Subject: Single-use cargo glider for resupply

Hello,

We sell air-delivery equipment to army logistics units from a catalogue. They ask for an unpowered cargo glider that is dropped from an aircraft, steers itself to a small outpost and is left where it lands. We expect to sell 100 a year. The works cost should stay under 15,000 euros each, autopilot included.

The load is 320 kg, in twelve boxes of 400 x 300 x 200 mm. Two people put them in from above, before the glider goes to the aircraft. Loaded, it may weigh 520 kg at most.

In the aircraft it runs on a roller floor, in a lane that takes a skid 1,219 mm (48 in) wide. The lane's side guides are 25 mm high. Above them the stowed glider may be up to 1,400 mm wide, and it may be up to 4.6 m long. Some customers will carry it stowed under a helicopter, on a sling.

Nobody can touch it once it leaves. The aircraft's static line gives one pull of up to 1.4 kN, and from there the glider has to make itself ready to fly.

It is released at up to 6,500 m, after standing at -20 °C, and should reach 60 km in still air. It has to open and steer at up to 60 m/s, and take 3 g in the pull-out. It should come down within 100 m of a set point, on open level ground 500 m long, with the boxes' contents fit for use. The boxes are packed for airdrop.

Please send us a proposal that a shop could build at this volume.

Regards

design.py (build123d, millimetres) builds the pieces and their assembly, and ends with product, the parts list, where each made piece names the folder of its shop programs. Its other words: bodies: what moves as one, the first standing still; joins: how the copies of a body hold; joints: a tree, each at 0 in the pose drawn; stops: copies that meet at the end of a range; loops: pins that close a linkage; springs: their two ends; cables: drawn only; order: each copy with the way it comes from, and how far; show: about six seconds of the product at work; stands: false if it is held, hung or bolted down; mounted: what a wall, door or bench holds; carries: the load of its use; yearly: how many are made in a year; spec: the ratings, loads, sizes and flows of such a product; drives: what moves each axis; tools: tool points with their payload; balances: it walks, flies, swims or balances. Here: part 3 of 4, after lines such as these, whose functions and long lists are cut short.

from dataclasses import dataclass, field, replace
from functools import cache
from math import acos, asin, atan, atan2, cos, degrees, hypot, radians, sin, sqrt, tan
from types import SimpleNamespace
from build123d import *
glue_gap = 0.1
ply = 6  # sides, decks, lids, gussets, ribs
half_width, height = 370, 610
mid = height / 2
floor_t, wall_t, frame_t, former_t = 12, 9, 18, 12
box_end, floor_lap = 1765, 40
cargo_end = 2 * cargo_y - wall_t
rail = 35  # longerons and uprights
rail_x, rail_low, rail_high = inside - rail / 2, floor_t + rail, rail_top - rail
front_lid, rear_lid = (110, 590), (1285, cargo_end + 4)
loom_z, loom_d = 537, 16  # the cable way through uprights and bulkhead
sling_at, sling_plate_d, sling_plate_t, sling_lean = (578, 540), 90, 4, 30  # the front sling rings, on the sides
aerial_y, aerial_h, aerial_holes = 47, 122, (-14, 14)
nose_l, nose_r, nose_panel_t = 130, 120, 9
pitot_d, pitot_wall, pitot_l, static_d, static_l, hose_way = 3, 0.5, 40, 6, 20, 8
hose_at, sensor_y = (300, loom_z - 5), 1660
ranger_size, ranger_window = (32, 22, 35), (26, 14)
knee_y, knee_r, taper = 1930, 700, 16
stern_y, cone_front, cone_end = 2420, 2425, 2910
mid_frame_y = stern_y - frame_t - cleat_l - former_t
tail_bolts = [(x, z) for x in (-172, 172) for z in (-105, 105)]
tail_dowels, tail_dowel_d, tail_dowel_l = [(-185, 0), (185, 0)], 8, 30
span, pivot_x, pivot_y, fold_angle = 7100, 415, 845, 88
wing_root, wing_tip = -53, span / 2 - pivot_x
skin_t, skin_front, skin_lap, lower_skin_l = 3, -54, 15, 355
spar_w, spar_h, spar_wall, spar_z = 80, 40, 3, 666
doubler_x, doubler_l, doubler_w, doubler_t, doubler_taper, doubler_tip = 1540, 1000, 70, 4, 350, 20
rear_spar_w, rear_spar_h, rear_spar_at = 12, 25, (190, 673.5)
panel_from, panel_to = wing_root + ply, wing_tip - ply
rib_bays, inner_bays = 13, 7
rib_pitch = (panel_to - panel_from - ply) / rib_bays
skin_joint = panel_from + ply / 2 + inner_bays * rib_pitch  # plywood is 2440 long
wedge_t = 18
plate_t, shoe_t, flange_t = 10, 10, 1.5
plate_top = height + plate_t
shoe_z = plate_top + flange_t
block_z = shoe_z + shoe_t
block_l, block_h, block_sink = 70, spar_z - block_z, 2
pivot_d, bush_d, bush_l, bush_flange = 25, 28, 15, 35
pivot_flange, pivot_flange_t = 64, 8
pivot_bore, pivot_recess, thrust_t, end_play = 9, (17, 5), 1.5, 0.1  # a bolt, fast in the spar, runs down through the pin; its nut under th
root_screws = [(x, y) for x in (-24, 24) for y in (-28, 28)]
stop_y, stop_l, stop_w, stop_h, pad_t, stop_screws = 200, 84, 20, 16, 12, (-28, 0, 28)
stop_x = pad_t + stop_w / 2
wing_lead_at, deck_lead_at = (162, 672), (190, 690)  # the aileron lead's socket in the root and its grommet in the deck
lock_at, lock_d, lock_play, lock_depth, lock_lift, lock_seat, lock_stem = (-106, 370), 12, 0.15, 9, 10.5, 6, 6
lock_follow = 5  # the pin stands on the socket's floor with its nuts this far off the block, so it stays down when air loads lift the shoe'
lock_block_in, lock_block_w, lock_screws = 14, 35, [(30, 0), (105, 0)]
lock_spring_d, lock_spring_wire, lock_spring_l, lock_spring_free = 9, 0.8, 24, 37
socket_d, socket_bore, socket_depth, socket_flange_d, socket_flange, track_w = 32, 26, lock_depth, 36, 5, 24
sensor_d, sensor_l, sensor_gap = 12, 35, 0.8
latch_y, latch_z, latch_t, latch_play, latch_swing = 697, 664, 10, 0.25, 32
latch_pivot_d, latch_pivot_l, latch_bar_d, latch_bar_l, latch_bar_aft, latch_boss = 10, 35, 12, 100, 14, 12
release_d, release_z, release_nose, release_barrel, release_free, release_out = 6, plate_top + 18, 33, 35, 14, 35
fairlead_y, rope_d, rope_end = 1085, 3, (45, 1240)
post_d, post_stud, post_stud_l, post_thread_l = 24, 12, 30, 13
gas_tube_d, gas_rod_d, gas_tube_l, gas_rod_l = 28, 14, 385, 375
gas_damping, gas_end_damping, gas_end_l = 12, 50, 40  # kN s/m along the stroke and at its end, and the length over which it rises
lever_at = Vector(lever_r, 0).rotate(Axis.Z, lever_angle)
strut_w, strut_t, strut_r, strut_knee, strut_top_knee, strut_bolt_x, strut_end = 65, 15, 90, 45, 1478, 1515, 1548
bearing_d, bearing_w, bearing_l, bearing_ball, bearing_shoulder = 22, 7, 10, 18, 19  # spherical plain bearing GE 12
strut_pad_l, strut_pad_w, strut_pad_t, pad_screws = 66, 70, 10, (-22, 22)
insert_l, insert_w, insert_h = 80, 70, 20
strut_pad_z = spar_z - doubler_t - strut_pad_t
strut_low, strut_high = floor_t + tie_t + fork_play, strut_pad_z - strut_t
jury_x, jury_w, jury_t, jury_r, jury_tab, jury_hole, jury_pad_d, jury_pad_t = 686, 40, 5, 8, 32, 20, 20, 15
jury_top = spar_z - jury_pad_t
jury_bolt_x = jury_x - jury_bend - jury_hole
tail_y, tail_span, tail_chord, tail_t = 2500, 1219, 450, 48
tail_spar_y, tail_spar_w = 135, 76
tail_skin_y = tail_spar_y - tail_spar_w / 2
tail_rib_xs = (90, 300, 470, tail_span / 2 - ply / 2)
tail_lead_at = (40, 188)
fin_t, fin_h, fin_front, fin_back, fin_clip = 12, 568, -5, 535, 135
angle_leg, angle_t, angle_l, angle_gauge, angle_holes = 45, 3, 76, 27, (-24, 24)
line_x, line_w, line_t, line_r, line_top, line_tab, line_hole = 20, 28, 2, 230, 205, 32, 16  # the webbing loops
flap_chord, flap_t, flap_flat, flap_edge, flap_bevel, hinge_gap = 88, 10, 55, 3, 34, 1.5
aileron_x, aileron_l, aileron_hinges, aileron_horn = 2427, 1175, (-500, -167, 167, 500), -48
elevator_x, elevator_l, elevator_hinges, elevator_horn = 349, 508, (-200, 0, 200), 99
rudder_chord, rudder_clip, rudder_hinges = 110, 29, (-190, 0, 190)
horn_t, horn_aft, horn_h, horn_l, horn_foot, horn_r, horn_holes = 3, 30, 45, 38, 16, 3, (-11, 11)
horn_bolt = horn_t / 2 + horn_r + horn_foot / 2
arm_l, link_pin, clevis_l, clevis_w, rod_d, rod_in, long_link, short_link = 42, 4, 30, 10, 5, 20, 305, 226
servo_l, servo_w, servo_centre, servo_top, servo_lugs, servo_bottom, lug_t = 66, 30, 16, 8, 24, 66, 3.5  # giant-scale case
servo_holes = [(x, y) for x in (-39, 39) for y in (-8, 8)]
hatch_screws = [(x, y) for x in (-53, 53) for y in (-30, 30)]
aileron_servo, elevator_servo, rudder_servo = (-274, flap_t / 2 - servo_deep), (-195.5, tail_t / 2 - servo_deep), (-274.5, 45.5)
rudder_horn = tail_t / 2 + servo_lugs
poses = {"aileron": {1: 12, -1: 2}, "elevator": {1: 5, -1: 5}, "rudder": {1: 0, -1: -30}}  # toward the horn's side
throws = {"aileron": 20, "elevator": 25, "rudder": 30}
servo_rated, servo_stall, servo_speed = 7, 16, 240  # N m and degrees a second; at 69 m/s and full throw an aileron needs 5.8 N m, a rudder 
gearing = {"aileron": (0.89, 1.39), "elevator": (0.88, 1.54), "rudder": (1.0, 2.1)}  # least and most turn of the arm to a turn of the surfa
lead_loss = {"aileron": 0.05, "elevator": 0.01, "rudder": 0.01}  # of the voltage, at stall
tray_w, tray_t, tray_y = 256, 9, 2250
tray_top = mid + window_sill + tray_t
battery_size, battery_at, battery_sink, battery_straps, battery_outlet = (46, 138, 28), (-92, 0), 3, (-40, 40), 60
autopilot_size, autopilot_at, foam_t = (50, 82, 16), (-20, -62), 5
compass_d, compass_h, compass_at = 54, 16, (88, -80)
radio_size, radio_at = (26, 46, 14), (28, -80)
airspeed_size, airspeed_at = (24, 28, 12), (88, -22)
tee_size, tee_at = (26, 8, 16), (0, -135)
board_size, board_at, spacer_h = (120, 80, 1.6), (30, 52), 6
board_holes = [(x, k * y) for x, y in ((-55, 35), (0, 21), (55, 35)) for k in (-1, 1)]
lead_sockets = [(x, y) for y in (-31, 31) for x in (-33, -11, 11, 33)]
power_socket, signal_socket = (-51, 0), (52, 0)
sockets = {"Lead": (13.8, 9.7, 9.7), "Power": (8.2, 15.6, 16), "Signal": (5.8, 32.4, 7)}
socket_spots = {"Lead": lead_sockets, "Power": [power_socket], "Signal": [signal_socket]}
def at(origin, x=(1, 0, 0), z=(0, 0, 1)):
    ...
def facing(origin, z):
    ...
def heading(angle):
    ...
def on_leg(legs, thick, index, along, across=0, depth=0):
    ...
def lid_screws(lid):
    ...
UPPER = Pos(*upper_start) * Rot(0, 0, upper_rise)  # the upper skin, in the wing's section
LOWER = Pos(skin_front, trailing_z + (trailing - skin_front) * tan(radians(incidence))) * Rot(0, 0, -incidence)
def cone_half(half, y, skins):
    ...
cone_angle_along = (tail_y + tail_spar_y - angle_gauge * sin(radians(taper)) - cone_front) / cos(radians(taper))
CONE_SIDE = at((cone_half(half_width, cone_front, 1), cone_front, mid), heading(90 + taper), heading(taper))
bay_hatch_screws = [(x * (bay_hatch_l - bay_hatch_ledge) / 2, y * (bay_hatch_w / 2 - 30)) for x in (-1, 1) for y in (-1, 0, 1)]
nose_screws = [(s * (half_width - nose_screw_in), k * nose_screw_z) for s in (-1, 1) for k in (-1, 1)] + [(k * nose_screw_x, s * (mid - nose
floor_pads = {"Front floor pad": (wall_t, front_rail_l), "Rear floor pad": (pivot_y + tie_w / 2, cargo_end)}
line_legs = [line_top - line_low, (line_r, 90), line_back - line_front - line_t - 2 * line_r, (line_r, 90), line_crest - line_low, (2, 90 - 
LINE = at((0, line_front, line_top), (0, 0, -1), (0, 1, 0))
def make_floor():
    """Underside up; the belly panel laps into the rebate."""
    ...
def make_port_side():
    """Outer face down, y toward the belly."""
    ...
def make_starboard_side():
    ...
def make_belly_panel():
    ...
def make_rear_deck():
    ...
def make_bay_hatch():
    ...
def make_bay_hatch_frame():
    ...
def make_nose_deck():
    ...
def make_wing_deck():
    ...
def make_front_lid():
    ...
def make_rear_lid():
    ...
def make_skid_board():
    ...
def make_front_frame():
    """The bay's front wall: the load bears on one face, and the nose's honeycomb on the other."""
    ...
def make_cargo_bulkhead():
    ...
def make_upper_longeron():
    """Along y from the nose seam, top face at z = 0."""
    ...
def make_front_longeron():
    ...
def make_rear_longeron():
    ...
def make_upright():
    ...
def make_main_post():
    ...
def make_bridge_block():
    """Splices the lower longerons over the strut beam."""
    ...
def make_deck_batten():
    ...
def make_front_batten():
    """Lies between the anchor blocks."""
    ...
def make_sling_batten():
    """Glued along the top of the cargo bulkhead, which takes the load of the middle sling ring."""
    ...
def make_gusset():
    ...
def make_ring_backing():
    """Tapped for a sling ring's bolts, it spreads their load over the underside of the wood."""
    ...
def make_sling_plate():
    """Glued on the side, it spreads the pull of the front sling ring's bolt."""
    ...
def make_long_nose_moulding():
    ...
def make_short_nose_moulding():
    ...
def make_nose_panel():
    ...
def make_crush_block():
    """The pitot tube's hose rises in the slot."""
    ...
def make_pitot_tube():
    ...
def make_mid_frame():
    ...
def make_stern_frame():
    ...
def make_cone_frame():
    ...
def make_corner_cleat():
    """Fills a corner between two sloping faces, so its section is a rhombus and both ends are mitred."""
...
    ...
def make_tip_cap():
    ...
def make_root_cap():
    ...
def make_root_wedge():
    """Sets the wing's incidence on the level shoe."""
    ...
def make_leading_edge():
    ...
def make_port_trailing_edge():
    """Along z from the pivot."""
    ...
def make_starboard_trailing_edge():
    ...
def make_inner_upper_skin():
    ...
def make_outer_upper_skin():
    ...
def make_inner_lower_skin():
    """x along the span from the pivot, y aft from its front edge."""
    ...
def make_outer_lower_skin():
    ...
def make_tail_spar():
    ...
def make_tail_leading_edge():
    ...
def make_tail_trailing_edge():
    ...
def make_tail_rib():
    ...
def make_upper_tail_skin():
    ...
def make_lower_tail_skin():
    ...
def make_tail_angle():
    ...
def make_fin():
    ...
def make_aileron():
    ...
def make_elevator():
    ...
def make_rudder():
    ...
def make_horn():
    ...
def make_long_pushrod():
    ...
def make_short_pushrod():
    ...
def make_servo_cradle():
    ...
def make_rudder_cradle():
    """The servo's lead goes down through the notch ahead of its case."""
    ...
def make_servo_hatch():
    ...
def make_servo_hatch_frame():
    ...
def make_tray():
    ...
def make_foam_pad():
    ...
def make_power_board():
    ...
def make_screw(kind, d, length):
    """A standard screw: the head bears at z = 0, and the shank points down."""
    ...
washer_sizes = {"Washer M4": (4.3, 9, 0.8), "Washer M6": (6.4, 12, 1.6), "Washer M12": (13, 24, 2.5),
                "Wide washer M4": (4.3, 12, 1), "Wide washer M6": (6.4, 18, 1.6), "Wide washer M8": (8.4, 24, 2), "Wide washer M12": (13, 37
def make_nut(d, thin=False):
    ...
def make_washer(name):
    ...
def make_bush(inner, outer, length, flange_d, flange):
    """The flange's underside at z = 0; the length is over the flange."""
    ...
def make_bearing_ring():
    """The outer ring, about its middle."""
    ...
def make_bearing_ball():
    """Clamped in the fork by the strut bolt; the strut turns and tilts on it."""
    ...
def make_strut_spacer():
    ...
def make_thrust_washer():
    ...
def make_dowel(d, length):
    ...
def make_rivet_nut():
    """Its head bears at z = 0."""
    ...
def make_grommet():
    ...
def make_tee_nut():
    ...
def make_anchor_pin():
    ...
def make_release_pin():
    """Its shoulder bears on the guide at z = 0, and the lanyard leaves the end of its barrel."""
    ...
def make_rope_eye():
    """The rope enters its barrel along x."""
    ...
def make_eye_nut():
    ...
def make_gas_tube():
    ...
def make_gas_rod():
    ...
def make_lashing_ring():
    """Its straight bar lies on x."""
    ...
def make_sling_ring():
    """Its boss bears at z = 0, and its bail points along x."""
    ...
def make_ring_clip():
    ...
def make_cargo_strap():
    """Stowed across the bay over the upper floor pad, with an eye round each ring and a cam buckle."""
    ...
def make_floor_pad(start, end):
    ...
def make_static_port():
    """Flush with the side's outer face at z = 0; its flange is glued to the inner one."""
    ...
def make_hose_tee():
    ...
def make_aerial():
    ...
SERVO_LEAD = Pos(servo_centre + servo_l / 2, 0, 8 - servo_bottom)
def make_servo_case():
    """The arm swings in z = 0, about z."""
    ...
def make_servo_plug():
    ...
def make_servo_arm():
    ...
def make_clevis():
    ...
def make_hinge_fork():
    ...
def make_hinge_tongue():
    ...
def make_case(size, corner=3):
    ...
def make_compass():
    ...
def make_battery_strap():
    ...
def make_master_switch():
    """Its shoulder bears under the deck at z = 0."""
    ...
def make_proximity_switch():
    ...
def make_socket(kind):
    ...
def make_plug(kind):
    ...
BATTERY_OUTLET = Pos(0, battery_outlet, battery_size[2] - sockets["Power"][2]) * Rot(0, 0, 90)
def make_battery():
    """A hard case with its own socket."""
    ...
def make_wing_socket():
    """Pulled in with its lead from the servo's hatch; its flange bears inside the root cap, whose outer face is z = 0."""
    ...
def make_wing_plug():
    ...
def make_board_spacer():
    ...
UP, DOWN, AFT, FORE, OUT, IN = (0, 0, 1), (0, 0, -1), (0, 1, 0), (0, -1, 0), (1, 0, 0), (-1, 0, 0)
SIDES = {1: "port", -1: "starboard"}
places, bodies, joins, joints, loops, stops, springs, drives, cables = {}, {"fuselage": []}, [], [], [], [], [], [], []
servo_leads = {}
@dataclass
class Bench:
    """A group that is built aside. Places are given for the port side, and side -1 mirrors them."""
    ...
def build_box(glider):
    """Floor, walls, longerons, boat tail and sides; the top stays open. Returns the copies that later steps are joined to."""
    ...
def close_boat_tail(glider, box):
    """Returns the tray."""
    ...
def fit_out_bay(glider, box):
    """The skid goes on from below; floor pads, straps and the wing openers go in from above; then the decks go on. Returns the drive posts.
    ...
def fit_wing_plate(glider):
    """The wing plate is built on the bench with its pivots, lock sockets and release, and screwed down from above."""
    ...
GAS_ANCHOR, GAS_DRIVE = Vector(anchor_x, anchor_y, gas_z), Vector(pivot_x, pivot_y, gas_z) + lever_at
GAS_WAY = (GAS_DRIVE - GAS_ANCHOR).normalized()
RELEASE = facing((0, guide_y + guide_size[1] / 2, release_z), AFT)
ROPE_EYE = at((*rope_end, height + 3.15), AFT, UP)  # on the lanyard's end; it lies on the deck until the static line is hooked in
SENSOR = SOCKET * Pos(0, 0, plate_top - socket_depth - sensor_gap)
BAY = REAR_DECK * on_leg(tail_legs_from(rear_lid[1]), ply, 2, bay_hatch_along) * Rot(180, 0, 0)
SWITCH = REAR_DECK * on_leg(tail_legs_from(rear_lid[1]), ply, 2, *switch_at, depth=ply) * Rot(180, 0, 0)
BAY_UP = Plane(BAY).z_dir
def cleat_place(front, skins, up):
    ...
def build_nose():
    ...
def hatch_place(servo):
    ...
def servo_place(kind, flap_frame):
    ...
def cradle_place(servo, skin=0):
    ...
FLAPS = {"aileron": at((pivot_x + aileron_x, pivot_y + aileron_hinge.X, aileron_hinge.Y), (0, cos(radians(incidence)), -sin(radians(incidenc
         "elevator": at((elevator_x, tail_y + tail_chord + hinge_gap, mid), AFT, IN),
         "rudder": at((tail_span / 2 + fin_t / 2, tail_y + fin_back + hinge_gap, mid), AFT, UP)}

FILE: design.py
def build_control(bench, kind, carrier):
    """A control surface with its hinges, horn, servo and pushrod: a four-bar linkage."""
    thick, hinges, horn, spot, link = {"aileron": (flap_t, aileron_hinges, aileron_horn, aileron_servo, long_link), "elevator": (flap_t, elevator_hinges, elevator_horn, elevator_servo, short_link),
                                       "rudder": (fin_t, rudder_hinges, rudder_horn, rudder_servo, long_link)}[kind]
    name, frame, pose = f"{SIDES[bench.side]} {kind}", FLAPS[kind], poses[kind][bench.side]
    posed, servo, plane = frame * Rot(0, 0, pose), servo_place(kind, frame), Plane(frame)
    hub, eye = Vector(*spot), Vector(horn_aft, thick / 2 + horn_h).rotate(Axis.Z, pose)
    gap = eye - hub
    arm_angle = degrees(atan2(gap.Y, gap.X) + acos((arm_l**2 + gap.length**2 - link**2) / (2 * arm_l * gap.length)))
    tip = hub + heading(arm_angle) * arm_l
    arm = frame * Pos(hub.X, hub.Y, horn) * Rot(0, 0, arm_angle) * Rot(180 * (kind == "elevator"), 0, 0)
    rod = frame * Pos(tip.X, tip.Y, horn) * Rot(0, 0, degrees(atan2(eye.Y - tip.Y, eye.X - tip.X)))

    mount = bench if kind == "rudder" else bench.group(f"{kind} servo")
    if kind != "rudder":
        hatch = mount.fit("Servo hatch", hatch_place(servo), across="Z")
        mount.fit("Servo cradle", cradle_place(servo), -plane.y_dir, across="Z", glue=[hatch])
    plugged = bench.group(f"{kind} servo with its lead")
    unit = [plugged.put("Servo", servo), plugged.put("Servo arm", arm, body=f"{name} arm")]
    plugged.step(unit, None)
    plugged.fit("Servo plug", servo * SERVO_LEAD, Plane(servo).x_dir, 20, press=unit[:1])  # it latches
    mount.take(plugged, UP if kind == "rudder" else -plane.y_dir, 90)
    mount.screw("Pan screw 2.9x13", [servo * Pos(servo_centre + x, y, lug_t - servo_lugs) for x, y in servo_holes], 40)
    if kind != "rudder":
        bench.take(mount, plane.y_dir, 90)
        bench.screw("Pan screw 2.9x9.5", [hatch_place(servo) * Pos(x, y, skin_t / 2) for x, y in hatch_screws], 30)

    surface = bench.group(kind, name)
    flap_copy = surface.fit(kind.capitalize(), posed)
    for s in hinges:
        pair = [surface.put("Hinge tongue", posed * Pos(0, 0, s)), surface.put("Hinge fork", frame * Pos(0, 0, s), body=bench.body)]
        surface.step(pair, -Plane(posed).x_dir, 50)
        joins.extend([[pair[0], flap_copy, "glue"], [pair[1], carrier, "glue"]])
    surface.fit("Horn", posed * at((horn_aft, thick / 2, horn + horn_bolt + horn_foot / 2), DOWN, AFT), Plane(posed).y_dir, 30)
    heads = [posed * facing((horn_aft + s, -thick / 2, horn + horn_bolt), FORE) for s in horn_holes]
    surface.bolt("Button bolt M4x25" if kind == "rudder" else "Button bolt M4x20", heads, thick + horn_t, 4, head="Wide washer", nut=None, travel=30)
    bench.take(surface, plane.x_dir, 150)

    pushrod_group = bench.group(f"{kind} pushrod", f"{name} rod")
    ends = [rod, rod * Pos(link, 0) * Rot(0, 0, 180)]
    pushrod_group.fit("Long pushrod" if link == long_link else "Short pushrod", rod * facing((link / 2, 0, 0), OUT))
    for end in ends:
        pushrod_group.fit("Thin nut M5", end * facing((clevis_l, 0, 0), OUT), -Plane(end).x_dir, 25)
        pushrod_group.fit("Clevis", end, -Plane(end).x_dir, 25)
    bench.take(pushrod_group, Plane(rod).y_dir, 40)
    bench.screw("Button bolt M4x20", [end * Pos(0, 0, clevis_w / 2) for end in ends], 25, body=f"{name} rod")
    bench.screw("Lock nut M4", [end * facing((0, 0, -clevis_w / 2), DOWN) for end in ends], 11, body=f"{name} rod")

    bench.hinge(name, bench.body, name, frame, range=[-throws[kind] - pose, throws[kind] - pose])
    bench.hinge(f"{name} servo", bench.body, f"{name} arm", frame * Pos(hub.X, hub.Y, horn))
    bench.hinge(f"{name} link", f"{name} arm", f"{name} rod", rod)
    loops.append({"between": [f"{name} rod", name], "at": bench.point(ends[1]), "axis": bench.axis(rod)})
    least, most = gearing[kind]
    gain = least * (1 - lead_loss[kind])
    drives.append({"joint": name, "by": unit, "rated": round(servo_rated * gain, 1), "peak": round(servo_stall * gain, 1), "speed": round(servo_speed / most)})
    servo_leads[kind, bench.side] = [servo * SERVO_LEAD * Pos(run, 0) for run in (0, 22 if kind != "aileron" else 38)]


PIVOT = Pos(pivot_x, pivot_y)
SECTION = PIVOT * at((0, 0, 0), AFT, OUT)  # x aft, y up, z along the span
LOCK = PIVOT * Pos(*lock_at)
WING_LEAD = SECTION * facing((*wing_lead_at, wing_root), DOWN)


def build_wing(side):
    name = SIDES[side]
    wing = Bench(f"{name} wing", side, f"{name} wing")
    middle = SECTION * Pos(0, 0, (panel_from + panel_to) / 2)
    spar = wing.fit("Main spar", PIVOT * Pos(0, 0, spar_z))
    doublers = [wing.fit("Spar doubler", PIVOT * Pos(0, 0, z), way, 30, glue=[spar]) for z, way in ((spar_z - doubler_t, DOWN), (spar_z + spar_h, UP))]
    wing.fit("Spar insert", PIVOT * Pos(strut_bolt_x, 0, spar_z + spar_wall + insert_h / 2), IN, 1700)
    wing.fit("Strut pad", PIVOT * at((strut_bolt_x, 0, strut_pad_z), OUT, DOWN), DOWN, 40, glue=doublers[:1])
    wing.screw("Countersunk screw M8x30", [PIVOT * facing((strut_bolt_x + s, 0, strut_pad_z), DOWN) for s in pad_screws])
    wing.fit("Rivet nut", PIVOT * facing((jury_bolt_x, 0, spar_z), DOWN), DOWN, 30, crimp=[spar])
    wing.fit("Root plug", PIVOT * Pos(0, 0, spar_z + spar_wall + glue_gap), IN, 200, glue=[spar])
    wing.screw("Hex bolt M8x120", [PIVOT * Pos(0, 0, spar_z + spar_h)], 130)
    wing.screw("Thin nut M8", [PIVOT * facing((0, 0, spar_z), DOWN)], 90)
    stations = sorted([panel_from + ply / 2 + k * rib_pitch for k in range(rib_bays + 1) if k != inner_bays] + [skin_joint + k * ply / 2 for k in (-1, 1)])
    ribs = [wing.fit("Doubler rib" if abs(x - doubler_x) < doubler_l / 2 else "Wing rib", SECTION * Pos(0, 0, x), AFT, 100, "Z", glue=[spar]) for x in stations]
    inner, outer = ribs[:inner_bays + 1], ribs[inner_bays + 1:]
    joins.append([inner[-1], outer[0], "glue"])  # the twin ribs splice the skins
    wing.fit("Rear spar", middle * Pos(*rear_spar_at), UP, 60, "Z", glue=ribs)
    nose = wing.fit("Leading edge", middle, FORE, 60, "Z", glue=[spar])
    tail = wing.fit(f"{name.capitalize()} trailing edge", SECTION, AFT, 60, "Z", glue=ribs)
    lower = SECTION * LOWER * at((0, skin_t / 2, 0), UP, AFT)
    under = -Plane(lower).z_dir
    inner_skin = wing.fit("Inner lower skin", lower, under, 60, "Z", glue=[nose, tail, *inner])
    panel = wing.group("outer lower skin")
    outer_skin = panel.fit("Outer lower skin", lower, across="Z", glue=[nose, tail, *outer])
    panel.fit("Servo hatch frame", hatch_place(servo_place("aileron", FLAPS["aileron"])) * Pos(0, 0, -(skin_t + ply) / 2), -under, 30, "Z", glue=[outer_skin])
    wing.take(panel, under, 60)
    wedge = wing.fit("Root wedge", SECTION * Pos(0, 0, wing_root + wedge_t / 2), DOWN, 60, "Z", glue=[inner_skin, nose])

    root = wing.group("root")
    block = root.fit("Pivot block", PIVOT * Pos(0, 0, block_z))
    shoe = root.fit(f"{name.capitalize()} shoe", PIVOT * Pos(0, 0, shoe_z), DOWN, 40, glue=[wedge])
    root.fit("Pivot bush", PIVOT * facing((0, 0, shoe_z), DOWN), DOWN, 40, press=[block, shoe])
    root.fit("Pivot bush", PIVOT * Pos(0, 0, spar_z - block_sink), UP, 40, press=[block])
    root.screw("Countersunk screw M8x20", [PIVOT * facing((x, y, shoe_z), DOWN) for x, y in root_screws])
    lock_block = root.fit("Lock block", LOCK * Pos(0, 0, block_z), UP, 40)
    spring = root.fit("Lock spring", LOCK * Pos(0, 0, block_z + lock_seat), DOWN, 60)
    pin = root.fit("Lock pin", LOCK * Pos(0, 0, plate_top - lock_depth), DOWN, 90, body=f"{name} lock")
    for nut, rise in (("Thin nut M6", 0), ("Eye nut", lock_stem / 2)):
        root.fit(nut, LOCK * Pos(0, 0, block_z + lock_block_w + lock_follow + rise), UP, 30, body=f"{name} lock")
    root.screw("Cap screw M6x45", [LOCK * Pos(x, y, block_z + lock_block_w) for x, y in lock_screws])  # the pin has lined the block up with the shoe
    wing.take(root, DOWN, 120)
    wing.screw("Button bolt M8x50", [PIVOT * Pos(x, y, spar_z + spar_h) for x, y in root_screws])
    for which, a, b, held in (("Inner", panel_from, skin_joint, inner), ("Outer", skin_joint, panel_to, outer)):
        wing.fit(f"{which} upper skin", SECTION * Pos(0, 0, (a + b) / 2) * UPPER * at((0, 0, 0), OUT, AFT), UP, 100, glue=[nose, tail, *held])
    cap = wing.group("root cap")
    cap.fit("Root cap", SECTION * Pos(0, 0, wing_root + ply / 2), across="Z", glue=[ribs[0], nose, wedge])
    cap.fit("Wing socket", WING_LEAD, OUT, 30)
    cap.screw("Thin nut M10x0.75", [WING_LEAD], 30)
    wing.take(cap, IN, 60)
    wing.fit("Tip cap", SECTION * Pos(0, 0, wing_tip - ply / 2), OUT, 40, "Z", glue=[ribs[-1], nose])
    build_control(wing, "aileron", tail)

    joints.append({"name": f"{name} lock", "type": "slide", "on": wing.body, "moves": f"{name} lock", "at": wing.point(LOCK * Pos(0, 0, block_z)), "axis": UP, "range": [0, lock_lift]})
    stops.append({"joint": f"{name} lock", "at": lock_lift, "between": [pin, lock_block]})
    springs.append({"copy": spring, "from": [f"{name} lock", wing.point(LOCK * Pos(0, 0, block_z + lock_seat))], "to": [wing.body, wing.point(LOCK * Pos(0, 0, block_z + lock_seat + lock_spring_l))]})
    return wing, shoe, pin


def fit_strut(half):
    """The strut's foot in its fork; the skid board then covers the bolt's head."""
    strut = half.group("strut", f"{SIDES[half.side]} wing")
    bar = strut.fit("Main strut", PIVOT * STRUT)
    centre = PIVOT * Pos(0, 0, strut_low + strut_t / 2)
    rings = [strut.put("Strut bearing ring", centre), strut.put("Strut bearing ball", centre, body="fuselage")]
    strut.step(rings, UP, 30)
    joins.append([rings[0], bar, "press"])
    for way in (UP, DOWN):
        strut.fit("Strut spacer", centre * facing(Vector(way) * bearing_l / 2, way), way, 20, body="fuselage")
    half.take(strut, FORE, 100)
    half.bolt("Strut bolt", [PIVOT * facing((0, 0, floor_t), DOWN)], rail, 12)


def hang_wing(glider, side, plate, socket, post):
    """The wing comes down on its pivot, drive post and strut; then the jury strut and the stop of that side."""
    name, half = SIDES[side], replace(glider, side=side)
    wing, shoe, pin = build_wing(side)
    half.take(wing, UP, 200)
    on_wing = replace(half, body=wing.body)
    level = height - pivot_flange_t - end_play
    for piece, lower in (("Thrust washer", 0), ("Wide washer M8", thrust_t), ("Lock nut M8", thrust_t + washer_sizes["Wide washer M8"][2])):
        on_wing.screw(piece, [PIVOT * facing((0, 0, level - lower), DOWN)], 30)
    for piece, lift in (("Washer M12", 0), ("Lock nut M12", washer_sizes["Washer M12"][2])):
        on_wing.screw(piece, [PIVOT * Pos(lever_at.X, lever_at.Y, block_z + lift)], 30)
    on_wing.fit("Wing plug", WING_LEAD, IN, 30)
    on_wing.screw("Washer M12", [PIVOT * facing((strut_bolt_x, 0, strut_high), DOWN)], 20)
    on_wing.screw("Strut bolt", [PIVOT * facing((strut_bolt_x, 0, strut_high - washer_sizes["Washer M12"][2]), DOWN)])
    on_wing.fit("Jury pad", PIVOT * Pos(jury_bolt_x, 0, jury_top), DOWN, 40)
    on_wing.fit("Jury strut", PIVOT * JURY, FORE, 120)
    on_wing.screw("Button bolt M6x35", [PIVOT * facing((jury_bolt_x, 0, jury_top - jury_t), DOWN)])
    on_wing.screw("Washer M6", [PIVOT * JURY * JURY_FOOT], 20)
    on_wing.screw("Button bolt M6x16", [PIVOT * JURY * JURY_FOOT * Pos(0, 0, washer_sizes["Washer M6"][2])], 30)

    buffer = half.group("stop")
    stop = buffer.fit("Stop block", PIVOT * Pos(stop_x, stop_y, plate_top + stop_h / 2))
    pad = buffer.fit("Stop pad", PIVOT * at((pad_t / 2, stop_y, plate_top + stop_h / 2), UP, IN), IN, 30, glue=[stop])
    half.take(buffer, OUT, 50)
    half.screw("Countersunk screw M6x25", [PIVOT * facing((stop_x, stop_y + s, height), DOWN) for s in stop_screws])

    freed = {f"{name} lock": lock_lift, "release": release_free, "latch": latch_swing}
    half.hinge(f"{name} fold", "fuselage", wing.body, PIVOT * Pos(0, 0, block_z), range=[0, fold_angle], after=freed, holds_by=[pin, socket])
    half.hinge(f"{name} gas swivel", "fuselage", f"{name} gas tube", Pos(GAS_ANCHOR))
    joints.append({"name": f"{name} gas stroke", "type": "slide", "on": f"{name} gas tube", "moves": f"{name} gas rod", "at": half.point(GAS_ANCHOR + GAS_WAY * (gas_tube_l - 10)), "axis": half.way(GAS_WAY)})
    loops.append({"between": [f"{name} gas rod", wing.body], "at": half.point(GAS_DRIVE), "axis": UP})
    stops.extend([{"joint": f"{name} fold", "at": 0, "between": [shoe, pad]}, {"joint": f"{name} fold", "at": fold_angle, "between": [post, plate]}])
    stops.append({"joint": f"{name} lock", "at": 0, "between": [pin, socket]})


TAIL = at((0, tail_y, mid), AFT, OUT)  # x aft, y up, z along the span


def fit_angles(half, corner, outward):
    """The angle above and the one below the tailplane, bolted through its spar. Returns the bolt holes of their upright legs."""
    outward, holes = Vector(outward), []
    along = outward.cross(Vector(UP))
    for k in (1, -1):
        half.fit("Tail angle", at(corner + Vector(0, 0, k * tail_t / 2), outward, along * k), [outward * 3 + Vector(0, 0, k * 3), Vector(0, 0, k * 40)], across="Z")
        holes += [corner + along * s + Vector(0, 0, k * (tail_t / 2 + angle_gauge)) for s in angle_holes]
    half.bolt("Button bolt M6x65", [Pos(corner + along * s + outward * angle_gauge + Vector(0, 0, tail_t / 2 + angle_t)) for s in angle_holes], tail_t + 2 * angle_t, 6, nut=None)
    return holes

def build_tail():
    tail = Bench("tail")
    halves = [replace(tail, side=side) for side in SIDES]
    spar = tail.fit("Tail spar", Pos(0, tail_y + tail_spar_y, mid))
    tail.fit("Tail leading edge", TAIL * Pos(tail_skin_y, 0), FORE, 60, glue=[spar])
    ribs = [half.fit("Tail rib", TAIL * Pos(0, 0, x), AFT, 60, "Z", glue=[spar]) for half in halves for x in tail_rib_xs]
    edge = tail.fit("Tail trailing edge", TAIL, AFT, 60, glue=ribs)
    lower, upper = tail.group("lower tail skin"), tail.group("upper tail skin")
    skins = [group.fit(f"{name} tail skin", at((0, tail_y + tail_skin_y, mid + k * (tail_t / 2 - skin_t)), AFT, (0, 0, k)), glue=[spar, edge, *ribs])
             for group, name, k in ((lower, "Lower", -1), (upper, "Upper", 1))]
    for side in SIDES:
        frame = hatch_place(servo_place("elevator", FLAPS["elevator"])) * Pos(0, 0, -(skin_t + ply) / 2)
        replace(lower, side=side).fit("Servo hatch frame", frame, UP, 30, "Z", glue=[skins[0]])
        replace(upper, side=side).fit("Rudder cradle", cradle_place(servo_place("rudder", FLAPS["rudder"]), skin_t), DOWN, 30, "Z", glue=[skins[1]])
    tail.take(lower, DOWN, 60)
    tail.take(upper, UP, 60)

    cone = tail.group("cone")
    sides = []
    for half in halves:
        sides.append(half.fit("Cone side", CONE_SIDE * Pos(0, 0, -ply / 2), OUT, 600, "Z"))
        outward = Plane(CONE_SIDE).z_dir
        holes = fit_angles(half, (CONE_SIDE * Pos(cone_angle_along, 0)).position, outward)
        half.bolt("Button bolt M6x20", [facing(p + outward * angle_t, outward) for p in holes], angle_t + ply, 6, nut="Wide washer", travel=30)
    frame = cone.fit("Cone frame", at((0, stern_y, mid), IN, AFT), glue=sides)
    for x, z in tail_bolts:
        cone.fit("Tee nut", facing((x, stern_y + frame_t, mid + z), AFT), AFT, 30, press=[frame])  # its prongs bite into the plywood
    for x, z in tail_dowels:
        cone.fit("Dowel 8x30", facing((x, stern_y + frame_t, mid + z), FORE), FORE, 30, glue=[frame])
    tail.take(cone, FORE, 100)
    cleats = {(half.side, k): half.fit("Corner cleat", cleat_place(stern_y + frame_t, 2, k), (0, 0, k), glue=[frame, side]) for half, side in zip(halves, sides) for k in (-1, 1)}
    for half in halves:
        line = half.put("Tail loop", Pos(line_x, 0) * LINE)
        half.step([line], None, in_place="tied")  # limp webbing, laid in by hand and screwed at both ends
        ends = [Pos(line_x, 0) * LINE * on_leg(line_legs, line_t, 0, line_hole, depth=line_t), Pos(line_x, 0) * LINE * on_leg(line_legs, line_t, 6, line_hole) * Rot(180, 0, 0)]
        half.screw("Washer M4", ends, 15)
        half.screw("Pan screw 4.2x13", [end * Pos(0, 0, washer_sizes["Washer M4"][2]) for end in ends], 30)
    for name, k, way in (("Cone top", 1, [Vector(0, 0, 150)]), ("Cone bottom", -1, [Vector(0, 0, -60), Vector(0, 25, 0), Vector(0, 0, -100), Vector(900, 0, 0)])):
        place = at((0, cone_front, mid + k * cone_half(mid, cone_front, 1)), (0, cos(radians(taper)), -k * sin(radians(taper))), (0, -sin(radians(taper)), -k * cos(radians(taper))))
        tail.fit(name, place, way, glue=[frame, cleats[1, k], cleats[-1, k]])
    for half in halves:
        build_control(half, "elevator", edge)
        holes = fit_angles(half, Vector(tail_span / 2, tail_y + tail_spar_y, mid), IN)
        fin = half.fit("Fin", TAIL * Pos(0, 0, tail_span / 2 + fin_t / 2), OUT, 60, "Z")
        half.bolt("Button bolt M6x25", [facing(p + Vector(fin_t, 0), OUT) for p in holes], fin_t + angle_t, 6, head="Wide washer", nut=None, travel=30)
        build_control(half, "rudder", fin)
    return tail


TRAY = Pos(0, tray_y, tray_top)
BOARD = TRAY * Pos(*board_at, spacer_h)
BATTERY_PLUG = TRAY * Pos(*battery_at, -battery_sink) * BATTERY_OUTLET


def fit_avionics(glider, tray):
    battery = glider.fit("Battery", TRAY * Pos(*battery_at, -battery_sink), UP, 300)
    for s in battery_straps:
        strap = glider.put("Battery strap", TRAY * Pos(battery_at[0], battery_at[1] + s, -tray_t))
        glider.step([strap], None, in_place="tied")
        joins.append([strap, battery, "tie"])
    glider.fit("Power plug", BATTERY_PLUG, UP, 300, press=[battery])
    pad = glider.fit("Foam pad", TRAY * Pos(*autopilot_at), UP, 300, glue=[tray])
    glider.fit("Autopilot", TRAY * Pos(*autopilot_at, foam_t), UP, 300, glue=[pad])
    for name, spot in (("Satellite receiver", compass_at), ("Radio", radio_at), ("Airspeed sensor", airspeed_at)):
        glider.fit(name, TRAY * Pos(*spot), UP, 300, glue=[tray])  # these and the autopilot stick on with peel-off tape
    card = Bench("power board")
    board = card.fit("Power board", BOARD)
    mouths = [(kind, BOARD * Pos(*spot, board_size[2])) for kind, spots in socket_spots.items() for spot in spots]
    fitted = [card.fit(f"{kind} socket", place, UP, 20, solder=[board]) for kind, place in mouths]
    glider.screw("Board spacer", [BOARD * Pos(x, y, -spacer_h) for x, y in board_holes], 300)
    glider.take(card, UP, 300)
    glider.screw("Pan screw 2.9x16", [BOARD * Pos(x, y, board_size[2]) for x, y in board_holes], 300)
    for (kind, place), socket in zip(mouths, fitted):
        glider.fit(f"{kind} plug", place, UP, 300, press=[socket])  # lead and signal plugs also latch
    glider.fit("Bay hatch", BAY * Pos(0, 0, -ply), BAY_UP, 40)
    glider.screw("Pan screw 2.9x13", [BAY * Pos(x, y) for x, y in bay_hatch_screws], 30)


glider = Bench("glider")
box_copies = build_box(glider)
glider.take(build_tail(), AFT, 200)
for fastener, lift in (("Wide washer M8", 0), ("Hex bolt M8x40", washer_sizes["Wide washer M8"][2])):
    glider.screw(fastener, [facing((x, stern_y - frame_t - lift, mid + z), FORE) for x, z in tail_bolts])
glider.take(build_nose(), FORE, 100)
for x, z in nose_screws:
    glider.fit("Wood screw 5x35", facing((x, wall_t, mid + z), AFT), [(0, 70, 0), (-x / 4, 0, 0), (0, 0, height)])
tray_copy = close_boat_tail(glider, box_copies)
for wing_side in SIDES:
    fit_strut(replace(glider, side=wing_side))
post_copies = fit_out_bay(glider, box_copies)
plate_copy, socket_copies = fit_wing_plate(glider)
fit_avionics(glider, tray_copy)
for wing_side in SIDES:
    hang_wing(glider, wing_side, plate_copy, socket_copies[wing_side], post_copies[wing_side])
for lid_name, lid in (("Front lid", front_lid), ("Rear lid", rear_lid)):
    glider.fit(lid_name, Pos(0, sum(lid) / 2, height), UP, 100)
    glider.screw("Wood screw 4x30", [Pos(k * rail_x, y, height) for k in SIDES for y in lid_screws(lid)], 40)


# Supply rails
#   Servo rail: the 6S battery, 22.2 V, 49 Wh, through its plug, the master switch (30 A, the stop: it cuts every drive) and the board's 25 A fuse; 4 A a servo at stall, 24 A in all.
#   Logic rail: 5 V, 0.5 A from the board's step-down module, which works down to 8 V and has a diode and a capacitor ahead of it; for autopilot, satellite receiver, radio, air data sensor and range finder.
# Drives and sensors
#   Six servos (driver and encoder in the case, no brake): a three-core lead each, 0.75 mm2, from a plug in the case to a 10 A socket of the power board, behind a 5 A resettable fuse.
#     Each aileron lead parts at a socket in the wing's root, and has a slack loop over the deck for the fold.
#   Two lock switches: a three-core lead each to the board, which feeds them from the servo rail through a 100 mA fuse each and hands them to the autopilot's inputs through dividers.
#   Autopilot: the twelve-core signal lead to the board; a lead each, with its 5 V, to satellite receiver, radio, air data sensor and range finder. Coaxial lead to the aerial.
#   Air data sensor: one hose to the pitot tube, and one through a tee to both static ports.
def plug_top(spot, kind="Lead", shift=0):
    return (BOARD * Pos(spot[0], spot[1] + shift, board_size[2] + sockets[kind][2] + 6)).position


def over(spot, rise):
    return spot + Vector(0, 0, rise)


def on_tray(spot, x, y, z):
    return (TRAY * Pos(spot[0] + x, spot[1] + y, z)).position


def run_aft(x, z, lane, level):
    """Along a longeron, through the cargo bulkhead and into the avionics bay."""
    return [Vector(x, box_end + 40, z), Vector(lane, mid_frame_y - 40, tray_top + level), Vector(lane, mid_frame_y + 30, tray_top + level)]


def under_sling(x, z):
    """Along a longeron, dipping under the nut of the front sling ring."""
    return [Vector(x, sling_at[0] + y, z - dip) for y, dip in ((-380, 0), (-150, 0), (-50, 25), (50, 25), (150, 0))]


for wing_side, wing_name in SIDES.items():
    half = replace(glider, side=wing_side)
    mirrored = lambda v: Vector(wing_side * v.X, v.Y, v.Z)
    first = 2 if wing_side > 0 else 0
    plugs = [mirrored(plug_top(lead_sockets[first + k])) for k in (0, 1, 4, 5)]
    start, bend = (place.position for place in servo_leads["aileron", wing_side])
    wing_body, (deck_x, deck_y) = f"{wing_name} wing", deck_lead_at
    half.lead(4, "grey rubber", start, bend, WING_LEAD * Pos(0, 0, -15), bodies_on=[wing_body] * 3)
    half.lead(4, "grey rubber", (deck_x, deck_y, height + 6), (deck_x, deck_y, loom_z), (rail_x - 4, deck_y + 60, loom_z), *run_aft(rail_x - 4, loom_z, 60, 90), over(plugs[0], 65), plugs[0],
              slack_from=(wing_body, WING_LEAD * Pos(0, 0, 34)))
    switch = (SENSOR * Pos(0, 0, -sensor_l)).position
    half.lead(3, "grey rubber", switch, (switch.X, switch.Y, loom_z + 4), (rail_x + 4, switch.Y + 70, loom_z + 4), (rail_x + 4, switch.Y + 130, loom_z),
              *run_aft(rail_x + 4, loom_z, 80, 110), over(plugs[1], 85), plugs[1])
    tee_end = on_tray(tee_at, tee_size[0] / 2, 0, tee_size[1] / 2)
    half.lead(4, "clear silicone", (half_width - static_l, sensor_y, mid), (100, sensor_y, mid), (100, tee_end.Y, tee_end.Z), tee_end)
    for kind, plug, lane in (("elevator", plugs[2], 4), ("rudder", plugs[3], -4)):
        start, bend = (place.position for place in servo_leads[kind, wing_side])
        hole = Vector(tail_lead_at[0] + lane, tail_y + tail_lead_at[1] + lane, bend.Z)
        level = mid + 58 - 2 * lane
        half.lead(4, "black rubber", start, (start.X, hole.Y, start.Z), hole, (hole.X, hole.Y, level - 10), (hole.X, stern_y + 60, level), (plug.X, plug.Y, level), plug)

total_port, static_port = (on_tray(airspeed_at, 5, y, airspeed_size[2]) for y in (6, -6))
hose_y = (pitot_l - nose_l) / 2
glider.lead(4, "clear silicone", (0, pitot_l - nose_l, mid), (0, hose_y, mid), (0, hose_y, hose_at[1]), (hose_at[0], hose_y, hose_at[1]), (hose_at[0], 60, hose_at[1]),
            *under_sling(rail_x, hose_at[1]), *run_aft(rail_x, hose_at[1], 110, 70), over(total_port, 58), total_port)
tee_top = on_tray(tee_at, 0, 0, tee_size[2])
glider.lead(4, "clear silicone", tee_top, over(tee_top, 40), over(static_port, 44), static_port)
radio_port = on_tray(radio_at, 0, -12, radio_size[2])
glider.lead(3, "black rubber", (0, aerial_y, height - 14), (0, aerial_y, loom_z - 5), *under_sling(-rail_x, loom_z - 5), *run_aft(-rail_x, loom_z - 5, -20, 60), over(radio_port, 46), radio_port)
pilot = lambda x, y: on_tray(autopilot_at, x, y, foam_t + autopilot_size[2])
for d, a, b, rise in ((3, on_tray(compass_at, 0, 0, compass_h), pilot(12, -28), 45), (3, on_tray(radio_at, 0, 12, radio_size[2]), pilot(12, -6), 38),
                      (3, on_tray(airspeed_at, -7, 8, airspeed_size[2]), pilot(12, 14), 40), (5, plug_top(signal_socket, "Signal"), pilot(-8, 32), 50)):
    glider.lead(d, "black rubber", a, (a.X, a.Y, tray_top + rise), (b.X, b.Y, tray_top + rise), b)
ranger, ranger_port = Vector(0, sensor_y, floor_t + ranger_size[2]), pilot(-12, -28)
glider.lead(3, "black rubber", ranger, over(ranger, 60), (ranger_port.X, mid_frame_y - 40, tray_top + 45), (ranger_port.X, ranger_port.Y, tray_top + 45), ranger_port)
poles = [(BATTERY_PLUG * Pos(0, y, sockets["Power"][2] + 6)).position for y in (3.6, -3.6)]
tags = [(SWITCH * Pos(x, 0, -30)).position for x in (10, -10)]
inlets = [plug_top(power_socket, "Power", y) for y in (3.6, -3.6)]
glider.lead(4, "red rubber", poles[0], over(poles[0], 30), tags[0] - BAY_UP * 40, tags[0])
glider.lead(4, "red rubber", tags[1], tags[1] - BAY_UP * 70, over(inlets[0], 45), inlets[0])
glider.lead(4, "black rubber", poles[1], over(poles[1], 25), over(inlets[1], 25), inlets[1])
barrel = (ROPE_EYE * Pos(-43, 0)).position
glider.lead(rope_d, "stainless steel", RELEASE * Pos(0, 0, release_barrel), (0, fairlead_y + 25, release_z), barrel - Vector(0, 25), barrel, bodies_on=["release"] * 4)

if __name__ == "__main__":
    assembly = Compound(children=[
        *[place * make_floor() for place in places["Floor"]],  # Floor
        *[place * make_strut_tie() for place in places["Strut tie"]],  # Strut tie
        *[place * make_screw("ISO10642", 6, 25) for place in places["Countersunk screw M6x25"]],  # Countersunk screw M6x25
        *[place * make_washer("Washer M6") for place in places["Washer M6"]],  # Washer M6
        *[place * make_nut(6) for place in places["Lock nut M6"]],  # Lock nut M6
        *[place * make_tie_packer() for place in places["Tie packer"]],  # Tie packer
        *[place * make_strut_beam() for place in places["Strut beam"]],  # Strut beam
        *[place * make_front_longeron() for place in places["Front longeron"]],  # Front longeron
        *[place * make_rear_longeron() for place in places["Rear longeron"]],  # Rear longeron
        *[place * make_front_frame() for place in places["Front frame"]],  # Front frame
        *[place * make_cargo_bulkhead() for place in places["Cargo bulkhead"]],  # Cargo bulkhead
        *[place * make_bridge_block() for place in places["Bridge block"]],  # Bridge block
        *[place * make_upright() for place in places["Upright"]],  # Upright
        *[place * make_main_post() for place in places["Main post"]],  # Main post
        *[place * make_upper_longeron() for place in places["Upper longeron"]],  # Upper longeron
        *[place * make_gusset() for place in places["Gusset"]],  # Gusset
        *[place * make_anchor_block() for place in places["Anchor block"]],  # Anchor block
        *[place * make_deck_batten() for place in places["Deck batten"]],  # Deck batten
        *[place * make_front_batten() for place in places["Front batten"]],  # Front batten
        *[place * make_sling_batten() for place in places["Sling batten"]],  # Sling batten
        *[place * make_belly_panel() for place in places["Belly panel"]],  # Belly panel
        *[place * make_mid_frame() for place in places["Mid frame"]],  # Mid frame
        *[place * make_stern_frame() for place in places["Stern frame"]],  # Stern frame
        *[place * make_tray() for place in places["Tray"]],  # Tray
        *[place * make_corner_cleat() for place in places["Corner cleat"]],  # Corner cleat
        *[place * make_rear_deck() for place in places["Rear deck"]],  # Rear deck
        *[place * make_bay_hatch_frame() for place in places["Bay hatch frame"]],  # Bay hatch frame
        *[place * make_master_switch() for place in places["Master switch"]],  # Master switch
        *[place * make_nut(12, thin=True) for place in places["Thin nut M12x0.75"]],  # Thin nut M12x0.75
        *[place * make_nose_deck() for place in places["Nose deck"]],  # Nose deck
        *[place * make_aerial() for place in places["Aerial"]],  # Aerial
        *[place * make_screw("ISO7380", 4, 20) for place in places["Button bolt M4x20"]],  # Button bolt M4x20
        *[place * make_washer("Washer M4") for place in places["Washer M4"]],  # Washer M4
        *[place * make_nut(4) for place in places["Lock nut M4"]],  # Lock nut M4
        *[place * make_wing_deck() for place in places["Wing deck"]],  # Wing deck
        *[place * make_wing_plate() for place in places["Wing plate"]],  # Wing plate
        *[place * make_lock_socket() for place in places["Lock socket"]],  # Lock socket
        *[place * make_proximity_switch() for place in places["Proximity switch"]],  # Proximity switch
        *[place * make_nut(12, thin=True) for place in places["Thin nut M12x1"]],  # Thin nut M12x1
        *[place * make_screw("ISO10642", 8, 55) for place in places["Countersunk bolt M8x55"]],  # Countersunk bolt M8x55
        *[place * make_washer("Wide washer M8") for place in places["Wide washer M8"]],  # Wide washer M8
        *[place * make_nut(8) for place in places["Lock nut M8"]],  # Lock nut M8
        *[place * make_screw("ISO4762", 8, 20) for place in places["Cap screw M8x20"]],  # Cap screw M8x20
        *[place * make_grommet() for place in places["Grommet"]],  # Grommet
        *[place * make_latch() for place in places["Latch"]],  # Latch
        *[place * make_dowel(latch_pivot_d, latch_pivot_l) for place in places["Dowel 10x35"]],  # Dowel 10x35
        *[place * make_dowel(latch_bar_d, latch_bar_l) for place in places["Dowel 12x100"]],  # Dowel 12x100
        *[place * make_latch_cheek() for place in places["Latch cheek"]],  # Latch cheek
        *[place * make_release_guide() for place in places["Release guide"]],  # Release guide
        *[place * make_release_pin() for place in places["Release pin"]],  # Release pin
        *[place * make_rope_eye() for place in places["Rope eye"]],  # Rope eye
        *[place * make_lashing_ring() for place in places["Lashing ring"]],  # Lashing ring
        *[place * make_ring_clip() for place in places["Ring clip"]],  # Ring clip
        *[place * make_ring_backing() for place in places["Ring backing"]],  # Ring backing
        *[place * make_screw("ISO7380", 6, 55) for place in places["Button bolt M6x55"]],  # Button bolt M6x55
        *[place * make_screw("TAPPING", 5.5, 32) for place in places["Pan screw 5.5x32"]],  # Pan screw 5.5x32
        *[place * make_cargo_strap() for place in places["Cargo strap"]],  # Cargo strap
        *[place * make_floor_pad(*floor_pads["Front floor pad"]) for place in places["Front floor pad"]],  # Front floor pad
        *[place * make_floor_pad(*floor_pads["Rear floor pad"]) for place in places["Rear floor pad"]],  # Rear floor pad
        *[place * make_floor_pad(wall_t, cargo_end) for place in places["Upper floor pad"]],  # Upper floor pad
        *[place * make_port_side() for place in places["Port side"]],  # Port side
        *[place * make_starboard_side() for place in places["Starboard side"]],  # Starboard side
        *[place * make_static_port() for place in places["Static port"]],  # Static port
        *[place * make_sling_plate() for place in places["Sling plate"]],  # Sling plate
        *[place * make_sling_ring() for place in places["Sling ring"]],  # Sling ring
        *[place * make_washer("Wide washer M12") for place in places["Wide washer M12"]],  # Wide washer M12
        *[place * make_tail_spar() for place in places["Tail spar"]],  # Tail spar
        *[place * make_tail_leading_edge() for place in places["Tail leading edge"]],  # Tail leading edge
        *[place * make_tail_rib() for place in places["Tail rib"]],  # Tail rib
        *[place * make_tail_trailing_edge() for place in places["Tail trailing edge"]],  # Tail trailing edge
        *[place * make_lower_tail_skin() for place in places["Lower tail skin"]],  # Lower tail skin
        *[place * make_upper_tail_skin() for place in places["Upper tail skin"]],  # Upper tail skin
        *[place * make_servo_hatch_frame() for place in places["Servo hatch frame"]],  # Servo hatch frame
        *[place * make_servo_cradle() for place in places["Servo cradle"]],  # Servo cradle
        *[place * make_rudder_cradle() for place in places["Rudder cradle"]],  # Rudder cradle
        *[place * make_cone_side() for place in places["Cone side"]],  # Cone side
        *[place * make_tail_angle() for place in places["Tail angle"]],  # Tail angle
        *[place * make_screw("ISO7380", 6, 65) for place in places["Button bolt M6x65"]],  # Button bolt M6x65
        *[place * make_screw("ISO7380", 6, 20) for place in places["Button bolt M6x20"]],  # Button bolt M6x20
        *[place * make_washer("Wide washer M6") for place in places["Wide washer M6"]],  # Wide washer M6
        *[place * make_cone_frame() for place in places["Cone frame"]],  # Cone frame
        *[place * make_tee_nut() for place in places["Tee nut"]],  # Tee nut
        *[place * make_dowel(tail_dowel_d, tail_dowel_l) for place in places["Dowel 8x30"]],  # Dowel 8x30
        *[place * make_tail_loop() for place in places["Tail loop"]],  # Tail loop
        *[place * make_screw("TAPPING", 4.2, 13) for place in places["Pan screw 4.2x13"]],  # Pan screw 4.2x13
        *[place * make_cone_top() for place in places["Cone top"]],  # Cone top
        *[place * make_cone_bottom() for place in places["Cone bottom"]],  # Cone bottom
        *[place * make_servo_hatch() for place in places["Servo hatch"]],  # Servo hatch
        *[place * make_servo_case() for place in places["Servo"]],  # Servo
        *[place * make_servo_arm() for place in places["Servo arm"]],  # Servo arm
        *[place * make_servo_plug() for place in places["Servo plug"]],  # Servo plug
        *[place * make_screw("TAPPING", 2.9, 13) for place in places["Pan screw 2.9x13"]],  # Pan screw 2.9x13
        *[place * make_screw("TAPPING", 2.9, 9.5) for place in places["Pan screw 2.9x9.5"]],  # Pan screw 2.9x9.5
        *[place * make_elevator() for place in places["Elevator"]],  # Elevator
        *[place * make_hinge_tongue() for place in places["Hinge tongue"]],  # Hinge tongue
        *[place * make_hinge_fork() for place in places["Hinge fork"]],  # Hinge fork
        *[place * make_horn() for place in places["Horn"]],  # Horn
        *[place * make_washer("Wide washer M4") for place in places["Wide washer M4"]],  # Wide washer M4
        *[place * make_short_pushrod() for place in places["Short pushrod"]],  # Short pushrod
        *[place * make_nut(5, thin=True) for place in places["Thin nut M5"]],  # Thin nut M5
        *[place * make_clevis() for place in places["Clevis"]],  # Clevis
        *[place * make_fin() for place in places["Fin"]],  # Fin
        *[place * make_screw("ISO7380", 6, 25) for place in places["Button bolt M6x25"]],  # Button bolt M6x25
        *[place * make_rudder() for place in places["Rudder"]],  # Rudder
        *[place * make_screw("ISO7380", 4, 25) for place in places["Button bolt M4x25"]],  # Button bolt M4x25
        *[place * make_long_pushrod() for place in places["Long pushrod"]],  # Long pushrod
        *[place * make_screw("ISO4017", 8, 40) for place in places["Hex bolt M8x40"]],  # Hex bolt M8x40
        *[place * make_battery() for place in places["Battery"]],  # Battery
        *[place * make_battery_strap() for place in places["Battery strap"]],  # Battery strap
        *[place * make_plug("Power") for place in places["Power plug"]],  # Power plug
        *[place * make_foam_pad() for place in places["Foam pad"]],  # Foam pad
        *[place * make_case(autopilot_size) for place in places["Autopilot"]],  # Autopilot
        *[place * make_compass() for place in places["Satellite receiver"]],  # Satellite receiver
        *[place * make_case(radio_size) for place in places["Radio"]],  # Radio
        *[place * make_case(airspeed_size) for place in places["Airspeed sensor"]],  # Airspeed sensor
        *[place * make_hose_tee() for place in places["Hose tee"]],  # Hose tee
        *[place * make_case(ranger_size) for place in places["Range finder"]],  # Range finder
        *[place * make_power_board() for place in places["Power board"]],  # Power board
        *[place * make_socket("Lead") for place in places["Lead socket"]],  # Lead socket
        *[place * make_socket("Power") for place in places["Power socket"]],  # Power socket
        *[place * make_socket("Signal") for place in places["Signal socket"]],  # Signal socket
        *[place * make_board_spacer() for place in places["Board spacer"]],  # Board spacer
        *[place * make_screw("TAPPING", 2.9, 16) for place in places["Pan screw 2.9x16"]],  # Pan screw 2.9x16
        *[place * make_plug("Lead") for place in places["Lead plug"]],  # Lead plug
        *[place * make_plug("Signal") for place in places["Signal plug"]],  # Signal plug
        *[place * make_bay_hatch() for place in places["Bay hatch"]],  # Bay hatch
        *[place * make_pivot_pin() for place in places["Pivot pin"]],  # Pivot pin
        *[place * make_screw("ISO10642", 6, 16) for place in places["Countersunk screw M6x16"]],  # Countersunk screw M6x16
        *[place * make_main_spar() for place in places["Main spar"]],  # Main spar
        *[place * make_spar_doubler() for place in places["Spar doubler"]],  # Spar doubler
        *[place * make_spar_insert() for place in places["Spar insert"]],  # Spar insert
        *[place * make_rivet_nut() for place in places["Rivet nut"]],  # Rivet nut
        *[place * make_root_plug() for place in places["Root plug"]],  # Root plug
        *[place * make_screw("ISO4017", 8, 120) for place in places["Hex bolt M8x120"]],  # Hex bolt M8x120
        *[place * make_wing_rib() for place in places["Wing rib"]],  # Wing rib
        *[place * make_doubler_rib() for place in places["Doubler rib"]],  # Doubler rib
        *[place * make_rear_spar() for place in places["Rear spar"]],  # Rear spar
        *[place * make_leading_edge() for place in places["Leading edge"]],  # Leading edge
        *[place * make_port_trailing_edge() for place in places["Port trailing edge"]],  # Port trailing edge
        *[place * make_inner_lower_skin() for place in places["Inner lower skin"]],  # Inner lower skin
        *[place * make_outer_lower_skin() for place in places["Outer lower skin"]],  # Outer lower skin
        *[place * make_root_wedge() for place in places["Root wedge"]],  # Root wedge
        *[place * make_pivot_block() for place in places["Pivot block"]],  # Pivot block
        *[place * make_port_shoe() for place in places["Port shoe"]],  # Port shoe
        *[place * make_bush(pivot_d, bush_d, bush_l, bush_flange, flange_t) for place in places["Pivot bush"]],  # Pivot bush
        *[place * make_screw("ISO10642", 8, 20) for place in places["Countersunk screw M8x20"]],  # Countersunk screw M8x20
        *[place * make_lock_block() for place in places["Lock block"]],  # Lock block
        *[place * make_screw("ISO4762", 6, 45) for place in places["Cap screw M6x45"]],  # Cap screw M6x45
        *[place * make_lock_spring() for place in places["Lock spring"]],  # Lock spring
        *[place * make_lock_pin() for place in places["Lock pin"]],  # Lock pin
        *[place * make_nut(6, thin=True) for place in places["Thin nut M6"]],  # Thin nut M6
        *[place * make_eye_nut() for place in places["Eye nut"]],  # Eye nut
        *[place * make_screw("ISO7380", 8, 50) for place in places["Button bolt M8x50"]],  # Button bolt M8x50
        *[place * make_strut_pad() for place in places["Strut pad"]],  # Strut pad
        *[place * make_screw("ISO10642", 8, 30) for place in places["Countersunk screw M8x30"]],  # Countersunk screw M8x30
        *[place * make_inner_upper_skin() for place in places["Inner upper skin"]],  # Inner upper skin
        *[place * make_outer_upper_skin() for place in places["Outer upper skin"]],  # Outer upper skin
        *[place * make_root_cap() for place in places["Root cap"]],  # Root cap
        *[place * make_wing_socket() for place in places["Wing socket"]],  # Wing socket
        *[place * make_nut(10, thin=True) for place in places["Thin nut M10x0.75"]],  # Thin nut M10x0.75
        *[place * make_tip_cap() for place in places["Tip cap"]],  # Tip cap
        *[place * make_aileron() for place in places["Aileron"]],  # Aileron
        *[place * make_nut(8, thin=True) for place in places["Thin nut M8"]],  # Thin nut M8
        *[place * make_thrust_washer() for place in places["Thrust washer"]],  # Thrust washer
        *[place * make_wing_plug() for place in places["Wing plug"]],  # Wing plug
        *[place * make_main_strut() for place in places["Main strut"]],  # Main strut
        *[place * make_bearing_ring() for place in places["Strut bearing ring"]],  # Strut bearing ring
        *[place * make_bearing_ball() for place in places["Strut bearing ball"]],  # Strut bearing ball
        *[place * make_strut_spacer() for place in places["Strut spacer"]],  # Strut spacer
        *[place * make_screw("ISO4014", 12, 55) for place in places["Strut bolt"]],  # Strut bolt
        *[place * make_washer("Washer M12") for place in places["Washer M12"]],  # Washer M12
        *[place * make_nut(12) for place in places["Lock nut M12"]],  # Lock nut M12
        *[place * make_jury_pad() for place in places["Jury pad"]],  # Jury pad
        *[place * make_jury_strut() for place in places["Jury strut"]],  # Jury strut
        *[place * make_screw("ISO7380", 6, 35) for place in places["Button bolt M6x35"]],  # Button bolt M6x35
        *[place * make_screw("ISO7380", 6, 16) for place in places["Button bolt M6x16"]],  # Button bolt M6x16
        *[place * make_gas_tube() for place in places["Gas spring tube"]],  # Gas spring tube
        *[place * make_gas_rod() for place in places["Gas spring rod"]],  # Gas spring rod
        *[place * make_anchor_pin() for place in places["Anchor pin"]],  # Anchor pin
        *[place * make_drive_post() for place in places["Drive post"]],  # Drive post
        *[place * make_stop_block() for place in places["Stop block"]],  # Stop block
        *[place * make_stop_pad() for place in places["Stop pad"]],  # Stop pad
        *[place * make_starboard_trailing_edge() for place in places["Starboard trailing edge"]],  # Starboard trailing edge
        *[place * make_starboard_shoe() for place in places["Starboard shoe"]],  # Starboard shoe
        *[place * make_skid_board() for place in places["Skid board"]],  # Skid board
        *[place * make_screw("WOOD", 5, 25) for place in places["Wood screw 5x25"]],  # Wood screw 5x25
        *[place * make_nose_panel() for place in places["Nose panel"]],  # Nose panel
        *[place * make_long_nose_moulding() for place in places["Long nose moulding"]],  # Long nose moulding
        *[place * make_short_nose_moulding() for place in places["Short nose moulding"]],  # Short nose moulding
        *[place * make_crush_block() for place in places["Crush block"]],  # Crush block
        *[place * make_pitot_tube() for place in places["Pitot tube"]],  # Pitot tube
        *[place * make_screw("WOOD", 5, 35) for place in places["Wood screw 5x35"]],  # Wood screw 5x35
        *[place * make_front_lid() for place in places["Front lid"]],  # Front lid
        *[place * make_screw("WOOD", 4, 30) for place in places["Wood screw 4x30"]],  # Wood screw 4x30
        *[place * make_rear_lid() for place in places["Rear lid"]],  # Rear lid
    ])

GREY, PLY, ALLOY = "#a3a5ab paint", "plywood", "aluminium 6061-T6"


def made(material, finish, *names, **words):
    return {name: {"folder": name.lower().replace(" ", "_"), "material": material, "finish": finish, **words} for name in names}


def unit(bought, finish, material, grams, **words):
    return {"bought": bought, "finish": finish, "material": material, "grams": grams, **words}


def thread(d, pitch, start, end, male=False):
    return {"male": male, "d": d, "pitch": pitch, "from": start, "to": end}


SERVO = "giant-scale digital servo 66 x 30 x 60 with arm, brushless, steel gears, 22.2 V 4 A, 16 N m at stall, 7 N m rated, IP54"
GAS_SPRING = ("gas spring 14/28, stroke 300, 706 between eyes, 2500 N, extension damped over the whole stroke in any position, "
              f"{gas_damping} kN s/m, with end damping that rises to {gas_end_damping} kN s/m over the last {gas_end_l} mm")
BEARING = "spherical plain bearing GE 12 E, 12 x 22 x 10, steel on steel, greased, 54 kN static"
HINGE, RING = "pinned hinge point 4.8 x 61", "lashing ring 6 mm with bolt-on clip, 8 kN"


def both(joint, value):
    return {f"{name} {joint}": value for name in SIDES.values()}


def steer(kind, port, starboard):
    return {f"port {kind}": port - poses[kind][1], f"starboard {kind}": starboard - poses[kind][-1]}


product = {
    "name": "Single-use plywood cargo glider",
    "yearly": 100,
    "pieces": {
        **made(PLY, GREY, "Floor", "Port side", "Starboard side", "Belly panel", "Rear deck", "Nose deck", "Wing deck", "Front lid", "Rear lid", "Bay hatch", "Skid board", "Nose panel",
               "Cone side", "Cone top", "Cone bottom", "Root cap", "Tip cap", "Root wedge", "Inner upper skin", "Outer upper skin", "Inner lower skin", "Outer lower skin",
               "Upper tail skin", "Lower tail skin", "Fin", "Servo hatch"),
        **made(PLY, PLY, "Front frame", "Cargo bulkhead", "Mid frame", "Stern frame", "Cone frame", "Gusset", "Bay hatch frame", "Wing rib", "Doubler rib", "Tail rib",
               "Servo cradle", "Rudder cradle", "Servo hatch frame", "Tray"),
        **made("spruce", "spruce", "Upper longeron", "Front longeron", "Rear longeron", "Upright", "Front batten", "Deck batten", "Sling batten", "Tie packer", "Corner cleat", "Rear spar", "Tail spar"),
        **made("spruce", GREY, "Long nose moulding", "Short nose moulding", "Leading edge", "Port trailing edge", "Starboard trailing edge", "Tail leading edge", "Tail trailing edge",
               "Aileron", "Elevator", "Rudder"),
        **made("ash", "ash", "Main post", "Bridge block", "Root plug", "Anchor block"),
        **made(ALLOY, "aluminium", "Main spar", "Spar doubler", "Spar insert", "Ring backing", "Sling plate"),
        **made("aluminium 7075-T6", GREY, "Wing plate", "Port shoe", "Starboard shoe", "Latch", "Strut beam"),

        **made(ALLOY, GREY, "Pivot block", "Stop block", "Lock block", "Latch cheek", "Release guide", "Main strut", "Strut pad", "Jury pad", "Tail angle"),
        **made("aluminium 5052-H32", GREY, "Jury strut", "Horn"),
        **made("structural steel S355", "zinc steel", "Strut tie"),
        **made("alloy steel 42CrMo4", "zinc steel", "Pivot pin"),
        **made("alloy steel 42CrMo4", "zinc steel", "Drive post",
               threads=[thread(8, 1.25, (0, 0, post_thread_l - 2 - post_end), (0, 0, -post_end), True), thread(post_stud, 1.75, (0, 0, shoe_t - 1), (0, 0, post_stud_l), True)]),
        **made("alloy steel 42CrMo4", "zinc steel", "Lock pin", threads=[thread(lock_stem, 1, (0, 0, lock_body + lock_stem_l - lock_thread_l), (0, 0, lock_body + lock_stem_l), True)]),
        **made("alloy steel 42CrMo4", "zinc steel", "Lock socket", threads=[thread(sensor_d, 1, (0, 0, -socket_depth), (0, 0, -plate_t - socket_flange))]),
        **made("stainless steel 304", "stainless steel", "Long pushrod", "Short pushrod"),
        **made("spring steel", "steel", "Lock spring"),
        **made("brass C260", "brass", "Pitot tube"),
        **made("rubber", "black rubber", "Stop pad"),
        **made("foam", "dark grey foam", "Foam pad"),
        **made("fabric", "#4b4a2c fabric", "Tail loop"),
        **made("FR4", "green", "Power board"),
